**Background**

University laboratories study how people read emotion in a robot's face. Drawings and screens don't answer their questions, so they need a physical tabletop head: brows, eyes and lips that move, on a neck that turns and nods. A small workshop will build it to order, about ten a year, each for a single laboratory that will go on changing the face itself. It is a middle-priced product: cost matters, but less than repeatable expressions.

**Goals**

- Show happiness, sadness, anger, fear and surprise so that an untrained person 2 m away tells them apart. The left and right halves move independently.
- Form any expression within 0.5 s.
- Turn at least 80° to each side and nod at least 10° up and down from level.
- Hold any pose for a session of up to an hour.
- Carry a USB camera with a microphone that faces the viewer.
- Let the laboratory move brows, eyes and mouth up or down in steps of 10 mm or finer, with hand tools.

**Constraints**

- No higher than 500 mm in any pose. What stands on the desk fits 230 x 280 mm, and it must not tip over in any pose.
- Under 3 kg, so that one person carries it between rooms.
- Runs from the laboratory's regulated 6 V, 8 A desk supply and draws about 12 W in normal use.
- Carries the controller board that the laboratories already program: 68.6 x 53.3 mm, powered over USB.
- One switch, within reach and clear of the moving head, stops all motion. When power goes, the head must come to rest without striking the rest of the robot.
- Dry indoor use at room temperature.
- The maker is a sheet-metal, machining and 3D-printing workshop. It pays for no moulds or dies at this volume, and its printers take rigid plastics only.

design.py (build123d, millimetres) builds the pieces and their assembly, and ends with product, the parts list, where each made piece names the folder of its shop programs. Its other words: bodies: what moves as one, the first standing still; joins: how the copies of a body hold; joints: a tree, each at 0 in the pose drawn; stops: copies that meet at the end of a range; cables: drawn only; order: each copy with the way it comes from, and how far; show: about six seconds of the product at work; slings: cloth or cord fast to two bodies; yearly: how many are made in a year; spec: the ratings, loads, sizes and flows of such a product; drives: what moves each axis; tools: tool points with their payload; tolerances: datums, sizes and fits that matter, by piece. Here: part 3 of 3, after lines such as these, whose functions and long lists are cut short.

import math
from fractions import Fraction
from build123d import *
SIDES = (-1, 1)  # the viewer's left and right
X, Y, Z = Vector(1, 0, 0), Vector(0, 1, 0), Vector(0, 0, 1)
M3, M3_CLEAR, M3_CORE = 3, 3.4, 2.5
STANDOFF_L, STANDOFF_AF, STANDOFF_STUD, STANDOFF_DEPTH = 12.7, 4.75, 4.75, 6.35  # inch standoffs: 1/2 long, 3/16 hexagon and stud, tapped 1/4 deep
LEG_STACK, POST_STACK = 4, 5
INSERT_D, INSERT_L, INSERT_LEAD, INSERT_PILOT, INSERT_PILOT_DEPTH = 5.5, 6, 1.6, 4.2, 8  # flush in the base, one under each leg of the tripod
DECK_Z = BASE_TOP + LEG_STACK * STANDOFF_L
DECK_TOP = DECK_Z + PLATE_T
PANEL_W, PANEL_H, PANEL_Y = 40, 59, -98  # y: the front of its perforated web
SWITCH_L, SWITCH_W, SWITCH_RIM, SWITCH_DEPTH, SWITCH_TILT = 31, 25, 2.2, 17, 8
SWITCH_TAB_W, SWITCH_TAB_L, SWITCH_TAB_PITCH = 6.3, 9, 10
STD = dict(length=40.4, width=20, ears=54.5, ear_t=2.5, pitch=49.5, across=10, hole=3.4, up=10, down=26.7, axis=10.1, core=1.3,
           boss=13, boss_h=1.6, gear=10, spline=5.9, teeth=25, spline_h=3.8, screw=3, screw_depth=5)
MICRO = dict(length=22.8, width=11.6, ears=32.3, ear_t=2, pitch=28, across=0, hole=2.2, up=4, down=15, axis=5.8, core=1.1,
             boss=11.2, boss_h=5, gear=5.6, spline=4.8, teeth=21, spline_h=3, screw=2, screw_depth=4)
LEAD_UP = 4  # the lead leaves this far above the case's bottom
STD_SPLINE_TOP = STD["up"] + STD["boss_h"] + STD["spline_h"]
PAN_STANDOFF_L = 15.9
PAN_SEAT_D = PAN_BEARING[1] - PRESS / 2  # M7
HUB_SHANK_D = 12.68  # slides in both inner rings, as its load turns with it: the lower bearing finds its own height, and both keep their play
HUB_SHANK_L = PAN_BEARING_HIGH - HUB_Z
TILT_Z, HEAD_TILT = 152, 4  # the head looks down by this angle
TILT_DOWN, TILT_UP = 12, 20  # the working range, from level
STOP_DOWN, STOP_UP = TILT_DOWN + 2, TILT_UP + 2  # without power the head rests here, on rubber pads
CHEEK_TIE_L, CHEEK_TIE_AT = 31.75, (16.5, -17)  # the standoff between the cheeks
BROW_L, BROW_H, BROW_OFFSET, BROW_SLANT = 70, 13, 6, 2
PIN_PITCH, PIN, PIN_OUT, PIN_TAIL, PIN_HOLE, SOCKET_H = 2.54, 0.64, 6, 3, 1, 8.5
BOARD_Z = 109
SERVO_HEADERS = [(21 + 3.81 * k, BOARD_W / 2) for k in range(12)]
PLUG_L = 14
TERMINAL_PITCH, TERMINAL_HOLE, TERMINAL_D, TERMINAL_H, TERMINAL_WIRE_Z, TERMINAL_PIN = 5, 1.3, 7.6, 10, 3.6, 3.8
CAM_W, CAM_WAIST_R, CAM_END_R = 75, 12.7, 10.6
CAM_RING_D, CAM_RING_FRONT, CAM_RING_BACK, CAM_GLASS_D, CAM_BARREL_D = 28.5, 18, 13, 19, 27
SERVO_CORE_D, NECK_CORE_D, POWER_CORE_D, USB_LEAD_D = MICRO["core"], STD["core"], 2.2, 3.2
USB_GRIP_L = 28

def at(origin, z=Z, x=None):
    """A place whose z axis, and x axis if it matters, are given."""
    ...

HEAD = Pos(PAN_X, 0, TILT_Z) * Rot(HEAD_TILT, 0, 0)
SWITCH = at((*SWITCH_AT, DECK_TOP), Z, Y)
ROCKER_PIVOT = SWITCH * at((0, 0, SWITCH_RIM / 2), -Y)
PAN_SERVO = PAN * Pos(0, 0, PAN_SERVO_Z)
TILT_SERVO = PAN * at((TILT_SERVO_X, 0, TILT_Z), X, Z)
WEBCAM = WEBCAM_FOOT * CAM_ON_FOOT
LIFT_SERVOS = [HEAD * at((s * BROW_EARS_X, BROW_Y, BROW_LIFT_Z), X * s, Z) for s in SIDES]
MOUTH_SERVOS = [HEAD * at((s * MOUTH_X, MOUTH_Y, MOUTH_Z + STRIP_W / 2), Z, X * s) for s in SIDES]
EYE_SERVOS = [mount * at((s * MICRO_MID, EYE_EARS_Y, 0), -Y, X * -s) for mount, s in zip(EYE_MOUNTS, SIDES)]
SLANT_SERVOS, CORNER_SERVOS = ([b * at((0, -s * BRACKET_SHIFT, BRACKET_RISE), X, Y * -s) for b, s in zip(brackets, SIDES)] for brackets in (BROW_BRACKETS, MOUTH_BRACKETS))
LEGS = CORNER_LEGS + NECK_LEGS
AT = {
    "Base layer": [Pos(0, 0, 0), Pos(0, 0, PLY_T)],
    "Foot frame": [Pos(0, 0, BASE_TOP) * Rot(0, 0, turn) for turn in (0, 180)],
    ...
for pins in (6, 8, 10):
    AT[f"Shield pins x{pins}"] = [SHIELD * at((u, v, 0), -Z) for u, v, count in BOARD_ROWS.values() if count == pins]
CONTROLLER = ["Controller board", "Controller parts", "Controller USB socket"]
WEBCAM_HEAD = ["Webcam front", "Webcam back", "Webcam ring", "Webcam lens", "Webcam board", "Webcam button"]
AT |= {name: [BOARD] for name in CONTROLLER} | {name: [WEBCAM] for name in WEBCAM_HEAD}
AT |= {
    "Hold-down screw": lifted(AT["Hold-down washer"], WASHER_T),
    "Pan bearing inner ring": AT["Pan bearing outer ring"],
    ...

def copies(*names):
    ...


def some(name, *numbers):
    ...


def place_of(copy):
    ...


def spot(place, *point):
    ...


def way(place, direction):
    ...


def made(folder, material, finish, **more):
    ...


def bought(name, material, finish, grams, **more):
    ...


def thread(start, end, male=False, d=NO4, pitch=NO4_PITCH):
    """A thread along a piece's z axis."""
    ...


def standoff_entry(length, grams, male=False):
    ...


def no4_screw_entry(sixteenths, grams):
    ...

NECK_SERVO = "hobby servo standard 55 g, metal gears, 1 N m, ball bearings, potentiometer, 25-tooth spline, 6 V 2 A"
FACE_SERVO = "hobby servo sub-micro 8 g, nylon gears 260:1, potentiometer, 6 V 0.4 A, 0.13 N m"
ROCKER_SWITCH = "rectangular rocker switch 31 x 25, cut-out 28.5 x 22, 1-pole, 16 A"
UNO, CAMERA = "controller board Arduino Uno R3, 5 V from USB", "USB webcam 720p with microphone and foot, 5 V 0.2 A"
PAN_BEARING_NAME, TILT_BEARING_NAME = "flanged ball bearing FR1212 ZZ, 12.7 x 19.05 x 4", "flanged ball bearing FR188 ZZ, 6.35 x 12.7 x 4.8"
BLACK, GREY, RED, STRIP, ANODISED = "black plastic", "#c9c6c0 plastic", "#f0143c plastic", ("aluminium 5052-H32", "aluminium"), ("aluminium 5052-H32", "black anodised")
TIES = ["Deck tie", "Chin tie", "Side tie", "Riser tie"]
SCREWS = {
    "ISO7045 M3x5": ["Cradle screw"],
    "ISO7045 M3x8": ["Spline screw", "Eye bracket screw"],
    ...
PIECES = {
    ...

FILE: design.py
    "Foot frame": made("foot_frame", "PLA", BLACK),
    "Deck": made("deck", "ABS", BLACK),
    "Front panel": made("front_panel", "PA12", BLACK),
    "Power board": made("power_board", "FR4", "#1f6f8f plastic"),
    "Neck base": made("neck_base", "ABS", BLACK),
    "Bearing mount": made("bearing_mount", "aluminium 6061-T6", "aluminium"),
    "Pan hub": made("pan_hub", "aluminium 6061-T6", "aluminium"),
    "H-plate": made("h_plate", "ABS", BLACK),
    "Bearing cheek": made("bearing_cheek", "ABS", BLACK),
    "Servo cheek": made("servo_cheek", "ABS", BLACK),
    "Tilt horn": made("tilt_horn", "aluminium 6061-T6", ANODISED[1]),
    "Axle side plate": made("axle_side_plate", "ABS", BLACK),
    "Horn side plate": made("horn_side_plate", "ABS", BLACK),
    "Stub axle": made("stub_axle", "aluminium 6061-T6", "aluminium"),
    "Axle spacer": made("axle_spacer", "ABS", BLACK),

    "Top plate": made("top_plate", "ABS", BLACK),
    "Chin plate": made("chin_plate", "ABS", GREY),
    "Angle brace": made("angle_brace", "PETG", GREY),
    "Upright": made("upright", "ABS", GREY),
    "Mouth support": made("mouth_support", *STRIP),
    "Mouth tie": made("mouth_tie", *STRIP),
    "Mouth extender": made("mouth_extender", *STRIP),
    "Eye support": made("eye_support", *STRIP),
    "Eye extension": made("eye_extension", *STRIP),
    "Brow support": made("brow_support", *STRIP),
    "Servo cradle": made("servo_cradle", "steel DC01", "zinc steel"),
    "Eye bracket": made("eye_bracket", *ANODISED),
    "Left stack bracket": made("left_stack_bracket", *ANODISED),
    "Right stack bracket": made("right_stack_bracket", *ANODISED),
    "Lower band": made("lower_band", "PETG", BLACK),
    "Upper band": made("upper_band", "PETG", BLACK),
    "Servo shield": made("servo_shield", "FR4", "#1f6f8f plastic"),
    "Eye": made("eye", "PA12", "#ece6dc plastic"),
    "Brow": made("brow", "PLA", "#0a78d2 plastic"),
    "Lip pad": made("lip_pad", "PLA", RED),
    "Lips": made("lips", "rubber NR", RED),
    **{name: {"bought": size} for size, names in SCREWS.items() for name in names},
    **dict.fromkeys(["Leg screw", "Pan servo screw"], no4_screw_entry(5, 0.55)),
    "Post screw": no4_screw_entry(6, 0.6),
    **dict.fromkeys(["Neck leg screw", "Pan standoff screw", "Cheek tie screw"], no4_screw_entry(9, 0.8)),
    "Leg insert": bought("thread-cutting insert for wood, 4-40 UNC, 5.5 x 6, brass", "brass", "brass", 0.7, threads=[thread(0, -INSERT_L), thread(0, -INSERT_L, True, INSERT_D, -INSERT_LEAD)]),
    "Hub retaining ring": bought("crescent circlip 5103-50 for a 1/2 inch shaft, groove 11.4 x 1", "spring steel", "blackened spring steel", 0.3, flexible=True),
    "Fork screw": {"bought": "ISO7045 M2x6", "finish": "blackened steel"},
    "Fork nut": {"bought": "ISO10511 M2", "finish": "blackened steel"},
    "Tilt pad": {"bought": "FOOT 8x3"},
    "Hold-down washer": bought("large or penny washer M5, 25 x 1.5, zinc steel", "mild steel", "zinc steel", 5.5),
    "Leg standoff": standoff_entry(STANDOFF_L, 0.6, male=True),
    "Post standoff": standoff_entry(STANDOFF_L, 0.6, male=True),
    "Leg end standoff": standoff_entry(STANDOFF_L, 0.5),
    "Post end standoff": standoff_entry(STANDOFF_L, 0.5),
    "Post washer": bought("large washer ISO7093 M3, 9 x 0.8, blackened", "mild steel", "blackened steel", 0.35),
    **{name: bought("nylon cable tie, 2.5 wide and 100 long, 80 N", "PA6", BLACK, 0.15, flexible=True) for name in TIES},
    "Pan standoff": standoff_entry(PAN_STANDOFF_L, 0.6),
    "Cheek tie": standoff_entry(CHEEK_TIE_L, 1.2),
    "Nylon spacer": bought("nylon spacer 6.5 x 9.5 x 3.2", "PA6", BLACK, 0.14),
    "Pan bearing outer ring": bought(PAN_BEARING_NAME, "bearing steel", "steel", 2.5),
    "Pan bearing inner ring": bought(PAN_BEARING_NAME, "bearing steel", "steel", 1.2),
    "Tilt bearing outer ring": bought(TILT_BEARING_NAME, "bearing steel", "steel", 1.7),
    "Tilt bearing inner ring": bought(TILT_BEARING_NAME, "bearing steel", "steel", 0.7),
    "Neck servo case": bought(NECK_SERVO, "pa6, glass-filled", BLACK, 53.8),
    "Neck servo output": bought(NECK_SERVO, "brass", "brass", 1.2, threads=[thread(STD_SPLINE_TOP, STD_SPLINE_TOP - STD["screw_depth"], d=M3, pitch=0.5)]),
    "Brow servo case": bought(FACE_SERVO, "PC", "#17508c plastic", 7.6),
    "Eye servo case": bought(FACE_SERVO, "PC", "#17508c plastic", 7.6),
    "Mouth servo case": bought(FACE_SERVO, "PC", BLACK, 7.6),
    "Micro servo output": bought(FACE_SERVO, "PA6", "white plastic", 0.3),
    "Micro servo horn": bought(FACE_SERVO, "PA6", "white plastic", 0.4),
    "Controller board": bought(UNO, "FR4", "#b4bac6 plastic", 12),
    "Controller parts": bought(UNO, "PBT", BLACK, 9),
    "Controller USB socket": bought(UNO, "steel", "steel", 4),
    **{f"Shield pins x{n}": bought(f"shield pin strip, {n} square pins at 2.54 mm", "brass in PBT", BLACK, 0.06 * n) for n in (6, 8, 10)},
    "Servo header": bought("servo pin strip, 3 square pins at 2.54 mm, 3 A", "brass in PBT", BLACK, 0.18),
    "Servo plug": bought("servo plug, 3 poles, 2.54 mm pitch, 3 A", "brass in PBT", BLACK, 0.5),
    "Terminal block": bought("screw terminal for circuit boards, 2 poles at 5 mm, 10 A", "brass in PA6", "#2f7d4f plastic", 1.8),
    "Stop switch": bought(ROCKER_SWITCH, "pa66", BLACK, 9.4),
    "Stop rocker": bought(ROCKER_SWITCH, "pa66", BLACK, 3.1),
    "USB B plug": bought("USB plug, USB-B, moulded on a 3.2 mm cable", "PVC", BLACK, 7),
    "USB A plug": bought("USB plug, USB-A, moulded on a 3.2 mm cable", "PVC", BLACK, 6),
    "Webcam foot": bought(CAMERA, "ABS", "#2c2c2e plastic", 14),
    "Webcam front": bought(CAMERA, "ABS", "#2c2c32 plastic", 10),
    "Webcam back": bought(CAMERA, "ABS", "#2c2c32 plastic", 8),
    "Webcam ring": bought(CAMERA, "aluminium", "aluminium", 4),
    "Webcam lens": bought(CAMERA, "PC and glass", "#0c0a10 plastic", 7),
    "Webcam board": bought(CAMERA, "FR4", "green plastic", 6),
    "Webcam button": bought(CAMERA, "ABS", "#6e1424 plastic", 1),
}

HANDS = ("left", "right")
MICRO_CASES = copies("Brow servo case", "Eye servo case", "Mouth servo case")  # lift, slant, eye, mouth, corner; each left, right
MICRO_UNITS = [list(unit) for unit in zip(MICRO_CASES, copies("Micro servo output"), copies("Micro servo horn"))]
LIFT, SLANT, EYE, MOUTH, CORNER = (MICRO_UNITS[k:k + 2] for k in range(0, 10, 2))
STACK_BRACKETS = [f"{hand.title()} stack bracket-{n}" for n in (1, 2) for hand in HANDS]  # brows, then mouth
FEATURES = copies("Brow", "Lip pad", "Eye")


def pair(name, k):
    return some(name, 2 * k + 1, 2 * k + 2)


def stack(k, first, second):
    """What turns with the first servo of a stack."""
    return [*first[1:], STACK_BRACKETS[k], second[0], *pair("Horn screw", k), *pair("Ear screw", k), *pair("Ear nut", k)]


def feature(k, unit):
    """What turns with the servo of a brow, lip pad or eye."""
    return [*unit[1:], FEATURES[k], *pair("Feature screw", k)]


BODIES = {
    "base": ["Base layer-1"],
    "rocker": ["Stop rocker-1"],
    "neck": [*copies("Pan hub", "Hub retaining ring", "Pan bearing inner ring", "H-plate", "H-plate screw", "Bearing cheek", "Servo cheek", "Cheek screw", "Cheek tie", "Cheek tie screw",
                     "Tilt bearing outer ring", "Neck servo screw"), "Neck servo output-1", "Neck servo case-2"],
    "head": ["Neck servo output-2", "Spline screw-1", "Terminal block-2", *[unit[0] for unit in LIFT + EYE + MOUTH], *copies("Ear screw")[8:], *copies("Ear nut")[8:],
             *copies("Tilt horn", "Tilt bearing inner ring", "Axle side plate", "Horn side plate", "Tilt horn screw", "Stub axle", "Axle screw", "Axle spacer", "Nylon spacer", "Top plate", "Tilt pad",
                     "Side plate screw", "Chin plate", "Chin screw", "Angle brace", "Brace screw", "Brace nut", "Upright", "Upright screw", "Upright nut", "Mouth support", "Eye support",
                     "Brow support", "Support screw", "Support nut", "Mouth tie", "Mouth extender", "Mouth bar screw", "Mouth bar nut", "Servo cradle", "Cradle screw", "Cradle nut",
                     "Eye extension", "Eye extension screw", "Eye extension nut", "Eye bracket", "Eye bracket screw", "Eye bracket nut", "Lower band", "Upper band", "Band screw",
                     *CONTROLLER, "Controller screw", "Servo shield", "Shield pins x6", "Shield pins x8", "Shield pins x10", "Servo header", "Servo plug", "USB B plug",
                     *WEBCAM_HEAD, "Webcam foot", "Webcam screw", "Fork screw", "Fork nut", "Chin tie", "Side tie", "Riser tie",
                     "Lips")],
}
for k, hand in enumerate(HANDS):
    BODIES |= {f"{hand} brow stack": stack(k, LIFT[k], SLANT[k]), f"{hand} brow": feature(k, SLANT[k]), f"{hand} eye": feature(k + 4, EYE[k]),
               f"{hand} mouth stack": stack(k + 2, MOUTH[k], CORNER[k]), f"{hand} lip end": feature(k + 2, CORNER[k])}


def hinge(name, on, moves, servo, sense, low, high):
    return {"name": name, "type": "hinge", "on": on, "moves": moves, "at": spot(servo, 0, 0, 0), "axis": way(servo, Z * sense), "range": [low, high]}


# Positive: the head turns to the viewer's right or looks up, a brow rises, outer ends rise, the lip ends spread.
# The ranges are limits in the controller, inside each servo's 180 degrees. Anywhere in them a brow stays 5 mm clear of its eye, and 3.5 of the eye's servo and bracket.
# Peak torque is the servo's stall torque at 6 V; no lasting rating is published, so a third of that is taken.
JOINTS = [hinge("pan", "base", "neck", PAN_SERVO, 1, -90, 90), hinge("tilt", "neck", "head", TILT_SERVO, -1, HEAD_TILT - TILT_DOWN, HEAD_TILT + TILT_UP)]
STOPS = [{"joint": "tilt", "at": HEAD_TILT + to, "between": [pad, "Bearing cheek-1"]} for to, pad in ((-STOP_DOWN, "Tilt pad-1"), (STOP_UP, "Tilt pad-3"))]
DRIVES = [{"joint": name, "by": [f"Neck servo case-{n}", f"Neck servo output-{n}"], "rated": 0.33, "peak": 1, "speed": 350} for n, name in ((1, "pan"), (2, "tilt"))]
for k, (s, hand) in enumerate(zip(SIDES, HANDS)):
    for name, on, moves, unit, sense, middle, swing in (("brow lift", "head", f"{hand} brow stack", LIFT[k], -s, 0, 30),
                                                        ("brow slant", f"{hand} brow stack", f"{hand} brow", SLANT[k], s, BROW_SLANT, 45),
                                                        ("eye", "head", f"{hand} eye", EYE[k], s, 0, 45),
                                                        ("mouth base", "head", f"{hand} mouth stack", MOUTH[k], s, 0, 30),
                                                        ("mouth corner", f"{hand} mouth stack", f"{hand} lip end", CORNER[k], s, 0, 45)):
        JOINTS.append(hinge(f"{hand} {name}", on, moves, place_of(unit[0]), sense, middle - swing, middle + swing))
        DRIVES.append({"joint": f"{hand} {name}", "by": unit[:2], "rated": 0.043, "peak": 0.13, "speed": 430})
JOINTS.append(hinge("stop switch", "base", "rocker", ROCKER_PIVOT, 1, 0, 2 * SWITCH_TILT) | {"holds_by": ["Stop rocker-1", "Stop switch-1"]})

SHIELD_PINS = copies("Shield pins x6", "Shield pins x8", "Shield pins x10")
JOINS = [
    ["Base layer-1", "Base layer-2", "glue"],
    *[[f"Leg end standoff-{k + 1}", f"Foot frame-{k // 2 + 1}", "glue"] for k in range(4)],
    ["Hub retaining ring-1", "Pan hub-1", "snap"],
    *[[outer, "Bearing mount-1", "press"] for outer in copies("Pan bearing outer ring")], ["Tilt bearing outer ring-1", "Bearing cheek-1", "press"],
    *[[pad, "Top plate-1", "glue"] for pad in copies("Tilt pad")],  # self-adhesive
    ["Stop switch-1", "Deck-1", "snap"],
    *[["Lips-1", pad, "glue"] for pad in copies("Lip pad")],  # cyanoacrylate, in shear over 200 mm2 at each end
    *[[part, "Servo shield-1", "solder"] for part in (*SHIELD_PINS, *copies("Servo header"), "Terminal block-2")],
    *[[part, "Power board-1", "solder"] for part in some("Terminal block", 1, 3)],
    *[[part, "Controller board-1", "solder"] for part in copies(*CONTROLLER[1:])],
    *[[tie, "Deck-1", "tie"] for tie in copies("Deck tie")],
    *[[tie, "Chin plate-1", "tie"] for tie in copies("Chin tie")],
    ["Side tie-1", "Upright-2", "tie"], ["Side tie-2", "Upright-4", "tie"], ["Riser tie-1", "Upright-4", "tie"],
    *[[pins, "Controller parts-1", "press"] for pins in SHIELD_PINS],
    *[[plug, header, "press"] for plug, header in zip(copies("Servo plug"), copies("Servo header"))],
    ["USB B plug-1", "Controller USB socket-1", "press"],
]


def put(what, direction=Z, frame=Location(), travel=40):
    return {"put": what, "from": way(frame, direction), "travel": travel}


def each(what, direction=Z, travel=20):
    """Steps that bring these copies in, each along one of its own axes; those that come the same way come together."""
    ways = {}
    for copy in what:
        ways.setdefault(tuple(way(place_of(copy), direction)), []).append(copy)
    return [{"put": group, "from": list(toward), "travel": travel} for toward, group in ways.items()]


def bolt(name, chosen=slice(None)):
    return each(copies(f"{name} screw")[chosen]) + each(copies(f"{name} nut")[chosen], travel=6)


def group(name, *steps):
    return {"group": name, "steps": list(steps)}


def feature_steps(k, unit, bracket):
    """On the bench, where the driver passes along both sides of the case, the feature is screwed to its servo's centred horn.
    The servo then enters by the bracket's open side, clear of its lead, and its ears are screwed from behind."""
    name, servo = f"{FEATURES[k]} on its servo", place_of(unit[0])
    return [group(name, {"put": unit}, put([FEATURES[k]], Z, servo, 10), *each(pair("Feature screw", k), travel=30)),
            put([f"@{name}"], Z, place_of(bracket), 20), *bolt("Ear", slice(2 * k, 2 * k + 2))]


def stack_steps(k, first, second):
    """The first servo slides into its cradle and is screwed by its ears. Horn, bracket and second servo follow."""
    servo, bracket = place_of(first[0]), STACK_BRACKETS[k]
    return [put(first[:2], Z, servo, 30), *[put([nut], X * s, servo, 8) for nut, s in zip(pair("Fork nut", k), SIDES)], *each(pair("Fork screw", k)), put(first[2:], Z, servo, 10),
            *each([bracket]), *each(pair("Horn screw", k)), *feature_steps(k, second, bracket)]


def eye_steps(k):
    bracket = f"Eye bracket-{k + 1}"
    return [group(f"eye mount {k + 1}", {"put": [f"Eye extension-{k + 1}"]}, *each([bracket]), *bolt("Eye bracket", slice(2 * k, 2 * k + 2)), *feature_steps(k + 4, EYE[k], bracket)),
            put([f"@eye mount {k + 1}"], -Y, HEAD, 80)]


def bearing(name, k):
    return [f"{name} outer ring-{k}", f"{name} inner ring-{k}"]


# The legs' standoffs, from the deck down. The corner legs grow up from the feet, and the three under the neck from their inserts.
LEG_TIERS = [copies("Leg standoff", "Leg end standoff")[k:k + len(LEGS)] for k in range(0, LEG_STACK * len(LEGS), len(LEGS))]
ORDER = [
    {"put": ["Base layer-1"]}, put(["Base layer-2"]), put(copies("Leg insert")), put(copies("Foot frame")), put(copies("Hold-down washer")), put(copies("Hold-down screw")),
    *[put(tier) for tier in reversed(LEG_TIERS)],
    group("pan spindle", {"put": ["Bearing mount-1"]}, put(bearing("Pan bearing", 2), -Z), put(bearing("Pan bearing", 1)),
          put(["Pan hub-1"]), put(["Hub retaining ring-1"], Y, travel=20)),
    group("pan unit", {"put": ["Neck base-1"]}, put(copies("Pan standoff"), -Z), *each(copies("Pan standoff screw")), put(["@pan spindle"]), *each(copies("Mount screw")),
          put(["Neck servo case-1", "Neck servo output-1"], -Z), *each(copies("Pan servo screw"), travel=40)),  # the spline centres the servo before its screws are tightened
    group("power board", {"put": ["Power board-1"]}, *each(some("Terminal block", 1, 3))),
    group("deck", {"put": ["Deck-1"]}, put(["@pan unit"], travel=60), *bolt("Neck base"), put(["Front panel-1"]), *bolt("Panel"),
          {"put": ["@power board"], "path": [[0, 4, 0], [0, 0, PANEL_H]]}, *each(copies("Power board screw")), *each(copies("Power board nut")),
          *each(copies("Post washer")), put(copies("Post end standoff")), *each(copies("Post screw")), *[put(pair("Post standoff", k)) for k in range(POST_STACK - 1)],
          put(copies("Stop switch", "Stop rocker"))),
    put(["@deck"], travel=60), *each(copies("Leg screw", "Neck leg screw")),
    put(["H-plate-1"]), *each(copies("H-plate screw")),
    group("servo cheek", {"put": ["Servo cheek-1"]}, put(["Neck servo case-2", "Neck servo output-2"], -X), *each(copies("Neck servo screw"), travel=40),
          put(["Cheek tie-1"], -X), *each(["Cheek tie screw-2"]), put(["Tilt horn-1"], X), *each(["Spline screw-1"])),
    put(["@servo cheek"], travel=80), *each(pair("Cheek screw", 1)),
    group("bearing cheek", {"put": ["Bearing cheek-1"]}, put(bearing("Tilt bearing", 1), -X)),
    put(["@bearing cheek"], -X, travel=15), *each([*pair("Cheek screw", 0), "Cheek tie screw-1"]),
    put(["Horn side plate-1"], X, travel=10), *each(copies("Tilt horn screw")),
    group("axle", {"put": ["Axle side plate-1"]}, put(["Stub axle-1"], X), *each(["Axle screw-1"]), put(["Axle spacer-1"], X), put(["Nylon spacer-1"], X)),
    group("top plate", {"put": ["Top plate-1"]}, put(copies("Tilt pad"), -Z, HEAD, 10)),
    put(["@axle"], -X, travel=8), put(["@top plate"], Z, HEAD), *each(copies("Side plate screw")),
    group("head frame", {"put": ["Chin plate-1"]}, put(copies("Angle brace"), Z, HEAD), put(copies("Upright"), Z, HEAD), *bolt("Upright"), *bolt("Brace"),
          put(copies(*WEBCAM_HEAD, "Webcam foot"), Z, HEAD), *each(copies("Webcam screw"))),
    put(["@head frame"], Z, HEAD), *each(copies("Chin screw")),
    group("mouth bar", {"put": ["Mouth tie-1"]}, put(copies("Mouth support"), Y, HEAD), put(copies("Mouth extender"), -Y, HEAD), *bolt("Mouth bar"),
          put(pair("Servo cradle", 0), -Y, HEAD), *bolt("Cradle", slice(0, 4))),
    put(["@mouth bar"], -Y, HEAD, 80),
    put(copies("Eye support", "Brow support"), -Y, HEAD, 60), *bolt("Support"),
    put(pair("Servo cradle", 1), -Y, HEAD), *bolt("Cradle", slice(4, 8)),
    *[step for k in (0, 1) for step in stack_steps(k + 2, MOUTH[k], CORNER[k]) + stack_steps(k, LIFT[k], SLANT[k])],
    *eye_steps(0), *eye_steps(1), *bolt("Eye extension"), put(["Lips-1"], -Y, HEAD),
    group("controller", {"put": copies(*CONTROLLER)}, put(copies("Lower band", "Upper band"), -Y, HEAD), *each(copies("Controller screw"))),
    put(["@controller"], Y, HEAD, 60), *each(copies("Band screw")),
    group("shield", {"put": ["Servo shield-1"]}, *each([*SHIELD_PINS, *copies("Servo header"), "Terminal block-2"])),
    put(["@shield"], Y, HEAD), *each(copies("Servo plug")), *each(["USB B plug-1"], travel=12), put(copies("USB A plug")),
    {"put": copies(*TIES), "in_place": "tied"},
]


def expression(pan, tilt, lift, slant, eye, base, corner, seconds=0.9):
    """One expression, alike on both sides; tilt is measured from level."""
    face = {"brow lift": lift, "brow slant": slant, "eye": eye, "mouth base": base, "mouth corner": corner}
    return {"move": {"pan": pan, "tilt": tilt + HEAD_TILT, **{f"{hand} {name}": value for name, value in face.items() for hand in HANDS}}, "seconds": seconds}


SHOW = [
    expression(35, 2, 12, 0, 0, 12, 30),  # happiness
    expression(-10, -10, 0, -22, -25, -8, -30),  # sadness
    expression(-45, -2, -12, 20, 30, -12, -10),  # anger
    expression(-20, 10, 20, -25, -15, -18, -18),  # fear
    expression(50, 6, 30, 0, 0, -30, 0),  # surprise
    expression(0, -HEAD_TILT, 0, 0, 0, 0, 0),
]


def head(x, y, z):
    return "head", HEAD * Pos(x, y, z)


def fixed(x, y, z, body="base"):
    return body, Pos(x, y, z)


def tied(tie, across, height, sense=1):
    """A lead's place inside a cable tie, which sets its way and keeps it flat."""
    return "head" if tie in BODIES["head"] else "base", place_of(tie) * Pos(across, height) * Rot(90 - 90 * sense, 0, 0), "held"


def cable(d, finishes, start, points, end, pitches=(0, 0)):
    """One cable for each core; the cores lie side by side. start and end: a body and a place whose z axis points out of the terminal and
    whose x axis runs along its poles, which stand at these pitches. The lead follows the points, and twists evenly from one hold to the next."""
    stops = [(*start, "held"), *points, (end[0], end[1] * Rot(180, 0, 0), "held")]
    spots = [stop[1].position for stop in stops]
    holds = [k for k, stop in enumerate(stops) if "held" in stop[2:]]
    ways = [Vector(way(stop[1], Z)) if k in holds else ((spots[k] - spots[k - 1]).normalized() + (spots[k + 1] - spots[k]).normalized()).normalized() for k, stop in enumerate(stops)]
    across = [Vector(way(start[1], X))]
    for first, last in zip(holds, holds[1:]):
        for w in ways[first + 1:last + 1]:
            across.append((across[-1] - w * across[-1].dot(w)).normalized())
        twist = across[last].get_signed_angle(Vector(way(stops[last][1], X)), ways[last])
        for k in range(first, last + 1):
            across[k] = across[k].rotate(Axis((0, 0, 0), ways[k]), twist * (k - first) / (last - first))
    steps = [a * pitch for a, pitch in zip(across, [pitches[0], *[d] * len(points), pitches[1]])]
    return [{"d": d, "finish": finish, "through": [[stop[0], spot(Pos(p + step * (n - (len(finishes) - 1) / 2)), 0, 0, 0), [round(v, 3) for v in w]]
                                                   for stop, p, step, w in zip(stops, spots, steps, ways)]} for n, finish in enumerate(finishes)]


def servo_lead(header, body, servo, sizes, points, side=0):
    """A servo's flat lead: ground, 6 V and signal. It reaches its plug in a loop from behind."""
    plug = AT["Servo plug"][header] * Pos(PIN_PITCH, 0, PLUG_L)
    z = BOARD_Z + SERVO_HEADERS[header][0]
    loop = [head(side * 28, 48, z), head(side * 9, 52, z)] if side else [("head", plug * Pos(4, 5 if header < 2 else -5, 12))]
    return cable(sizes["core"], ["#4a2616 plastic", "#b3261a plastic", "#e07b1e plastic"], (body, servo * at((sizes["axis"] - 1.5, 0, LEAD_UP - sizes["down"]), X)),
                 [*points, *loop], ("head", plug), (sizes["core"], PIN_PITCH))


def face_leads(k, s, hand):
    def run(*points):
        return [head(s * x, y, z) for x, y, z in points]

    def on_stack(body, *points):
        return [(f"{hand} {body} stack", place) for _, place in run(*points)]

    def side_tie(up, layer):
        return [tied(f"Side tie-{k + 1}", s * up, (layer + 0.5) * SERVO_CORE_D)]

    hanging = ((100, -67, 71), (107, -67, 54), (125, -67, 36), (132, -65, 20), (134, -57, 13), (136, -49, 20), (129, -48, 36), (110, -48, 55), (99, -46, 73))  # 100 mm more would reach the deck
    service_loop = [((54, -45, 114), (62, -33, 112), (79, -26, 109), (88, -12, 110), (77, 0, 116)),  # 150 mm or more from servo to tie, of which the widest grin takes 98
                    ((52, -46, 122), (51, -33, 131), (62, -25, 128), (80, -23, 114), (89, -11, 110), (77, 0, 116))][k]
    brow_loop = [((66, -42, 215), (62, -38, 190), (50, -34, 178)), ((73, -42, 219), (88, -40, 198), (79, -38, 179), (60, -34, 172))][k]
    return [
        servo_lead(2 + k, "head", MOUTH_SERVOS[k], MICRO, run(*hanging, (81, -40, 84), (48, -18, 88), (43, -4, 114)) + side_tie(-2, 0), s),
        servo_lead(4 + k, f"{hand} mouth stack", CORNER_SERVOS[k], MICRO,
                   on_stack("mouth", (60, -58, 114)) + run(*service_loop, (56, 0, 124), (42, 6, 125)) + side_tie(0, 1), s),
        servo_lead(6 + k, "head", EYE_SERVOS[k], MICRO, run((33, -67, 209), (27 + 2 * k, -57, 202), (20 + 5 * k, -40, 190), (19 + 4 * k, 0, 186), (16, 31, 184), (10, 58, 172))),
        servo_lead(8 + k, f"{hand} brow stack", SLANT_SERVOS[k], MICRO,
                   on_stack("brow", (48, -49, 256.5)) + run((56, -40, 245), *brow_loop, (43, -20, 166), (42, -4, 138)) + side_tie(2, 0) + run((36, 36, 142)), s),
        servo_lead(10 + k, "head", LIFT_SERVOS[k], MICRO, run((9, -54, 246.5), (5, -42, 240), (8, -26, 225), (19, 4, 208), (20, 33, 198), (10, 50, 188))),
    ]


def terminal_mouth(k):
    return AT["Terminal block"][k] * at((-1, 0, TERMINAL_WIRE_Z), -X)


def usb_end(name, k):
    return AT[name][k] * Pos(0, 0, USB_GRIP_L)


# Supply rails:
#   6 V, 8 A: a regulated desk supply (left out) -> power board: keyed XT30 socket, 15 A; slow 7 A fuse; a transistor that blocks a reversed lead; clamp diode
#     -> stop switch in the deck, 16 A -> power board -> two cores of 1 mm2 -> shield, 1000 uF. The robot runs on about 2 A. The fuse rides out all
#     twelve servos' stall; it guards the 10 A wiring against a stronger supply, as the desk supply limits its own current.
#   5 V, 0.5 A each: the computer's USB ports -> controller and webcam, each by its own lead. The shield joins the grounds.
# Drives: each servo has its driver and its potentiometer inside, and one three-core lead (signal, 6 V, ground) to a header of the shield:
#   A5 pan and A4 tilt (2 A each at stall); D12, D11 mouth bases; D10, D9 mouth corners; D8, D7 eyes; D6, D5 brow slants; D4, D3 brow lifts (0.4 A each).
#   Shunts in the servos' returns are read at A3 (neck), A2 (mouth bases), A1 (mouth corners) and A0 (eyes and brows). When a group draws more than 1.3 A (neck) or
#   0.3 A (face) for a second, the controller stops its pulses, and its servos go limp. Looking down takes 0.7 A, and the widest grin 0.2 A a pair.
#   Behind that each header has a resettable fuse, which holds 1.1 A for the neck and 0.2 A for the face, about half a stall.
#   The headers have no key: a plug turned round swaps signal and ground, which the 220 ohms in the signal line make harmless.
# There are no brakes. The stop switch cuts the 6 V of all twelve servos and leaves the controller running. The head then settles on the pads of its tilt stops,
#   clear of panel, posts and deck; the tilt servo lifts it from there with 0.3 N m.
# The leads cross the neck in free loops of about 240 mm, between ties on the deck and ties under the back of the chin plate, where the whole pan takes 215.
LEADS = [
    servo_lead(0, "base", PAN_SERVO, STD, [fixed(34, 4, 50), fixed(48, 33, 64), fixed(52, 45, DECK_Z - 7), fixed(55, 47, DECK_TOP + 1), fixed(62, 47.5, 93), tied("Deck tie-1", -2.4, NECK_CORE_D / 2),
                                          fixed(88, 49, 94), fixed(109, 59, 103), fixed(116, 69, 124), fixed(101, 74, 149), head(72, 96, 8), head(46, 114, 14), head(20, 101, 26),
                                          tied("Chin tie-2", 2.4, NECK_CORE_D / 2, -1), head(12, 53, 35), head(13, 45, 42), head(22, 37, 52), head(32, 30, 63),
                                          tied("Riser tie-1", 0, POWER_CORE_D + NECK_CORE_D / 2), head(29, 33, 89), head(22, 42, 104), head(12, 54, 114)]),
    servo_lead(1, "neck", TILT_SERVO, STD, [fixed(0, 7, 169, "neck"), fixed(2, 22, 164, "neck"), fixed(5, 33, 150, "neck"), fixed(9, 46, 152, "neck"), head(2, 46, 18), head(3, 40, 37), head(9, 42, 52),
                                           head(24, 41, 56), head(33, 33, 64), tied("Riser tie-1", 0, POWER_CORE_D + 1.5 * NECK_CORE_D), head(32, 35, 89), head(26, 44, 106), head(15, 58, 118)]),
    *[lead for k, (s, hand) in enumerate(zip(SIDES, HANDS)) for lead in face_leads(k, s, hand)],
    cable(POWER_CORE_D, ["#b3261a plastic"] * 2, ("base", terminal_mouth(2)),
          [fixed(33, -78, 123), fixed(29, -64, 114), fixed(23, -61, 99), fixed(22, -62, DECK_Z - 2), fixed(29, -58, 73), fixed(44, -48, 68)],
          ("base", SWITCH * at((SWITCH_TAB_PITCH / 2, 1, -SWITCH_DEPTH - 0.6 * SWITCH_TAB_L), Y, X)), (TERMINAL_PITCH, SWITCH_TAB_PITCH)),  # soldered into the tabs' eyes
    cable(POWER_CORE_D, ["black plastic", "#b3261a plastic"], ("base", terminal_mouth(0)),
          [fixed(34, -79, 112), fixed(29, -69, 109), fixed(18, -68, 98), fixed(17, -67, DECK_Z - 4), fixed(18, -54, 76), fixed(34, -34, 76), fixed(52, -4, 77), fixed(43, 24, 76), fixed(34, 42, 76),
           fixed(42, 52, 78), fixed(54, 52.5, DECK_Z + 1.5), fixed(62, 52.5, 92), tied("Deck tie-1", 2.1, POWER_CORE_D / 2), fixed(88, 57, 94), fixed(105, 70, 104), fixed(108, 82, 125), fixed(95, 92, 147),
           head(64, 115, 0), head(32, 120, 14), head(10, 94, 29), tied("Chin tie-2", -2.1, POWER_CORE_D / 2, -1), head(8, 52, 35), head(9, 43, 42), head(19, 33, 51), head(31, 28, 62),
           tied("Riser tie-1", 0, POWER_CORE_D / 2), head(25, 28, 87), head(8, 29, 90), head(-3, 27, 97)], ("head", terminal_mouth(1)), [TERMINAL_PITCH] * 2),
    cable(USB_LEAD_D, ["black rubber"], ("head", usb_end("USB B plug", 0)),
          [head(9, 19, 61), head(-1, 31, 52), head(-7, 43, 42), head(-8, 53, 35), tied("Chin tie-1", 2, USB_LEAD_D / 2), head(-12, 90, 29), head(-26, 112, 9), fixed(-36, 101, 134), fixed(-42, 80, 110),
           fixed(-26, 65, 98), fixed(2, 61, 95), fixed(24, 73, 93), tied("Deck tie-2", -2, USB_LEAD_D / 2, -1), fixed(27, 108, 92), fixed(24, 128, 76), fixed(20, 142, 42), fixed(20, 157, 12)],
          ("base", usb_end("USB A plug", 0))),
    cable(USB_LEAD_D, ["black rubber"], ("head", WEBCAM * at((0, 0, -3), -Z)),
          [("head", WEBCAM * Pos(0, 0, -CAM_WAIST_R - 6)), head(-3, -15, 50), head(-9, 14, 46), head(-12, 33, 46), head(-12, 45, 40), head(-12, 54, 34.5), tied("Chin tie-1", -2, USB_LEAD_D / 2),
           head(-17, 88, 30), head(-31, 108, 11), fixed(-41, 98, 134), fixed(-47, 77, 109), fixed(-28, 60, 97), fixed(3, 56, 95), fixed(28, 70, 93), tied("Deck tie-2", 2, USB_LEAD_D / 2, -1),
           fixed(34, 108, 92), fixed(40, 128, 76), fixed(45, 142, 42), fixed(45, 157, 12)], ("base", usb_end("USB A plug", 1))),
]

product = {
    "name": "Expressive social robot head",
    "yearly": 10,
    "pieces": PIECES,
    "bodies": BODIES,
    "joins": JOINS,
    "joints": JOINTS,
    "stops": STOPS,
    "drives": DRIVES,
    "slings": [["Lips-1", "left lip end", "right lip end"]],
    "tools": [{"on": "Webcam ring-1", "at": spot(WEBCAM, 0, 0, CAM_RING_FRONT), "payload_kg": 0}],
    "cables": [core for lead in LEADS for core in lead],
    "tolerances": {"Pan hub": {"features": [{"at": [HUB_SHANK_D / 2, 0, HUB_SHANK_L / 2], "size": [-0.008, 0.01]}]},  # a sliding fit in the bearings' bores, and M7 round them
                   "Bearing mount": {"features": [{"at": [0, 0, 0], "d": PAN_SEAT_D, "size": [-0.011, 0.01]}]}},
    "order": ORDER,
    "show": SHOW,
    "spec": {"grams": 2100, "volts": 6, "watts": 12},
}
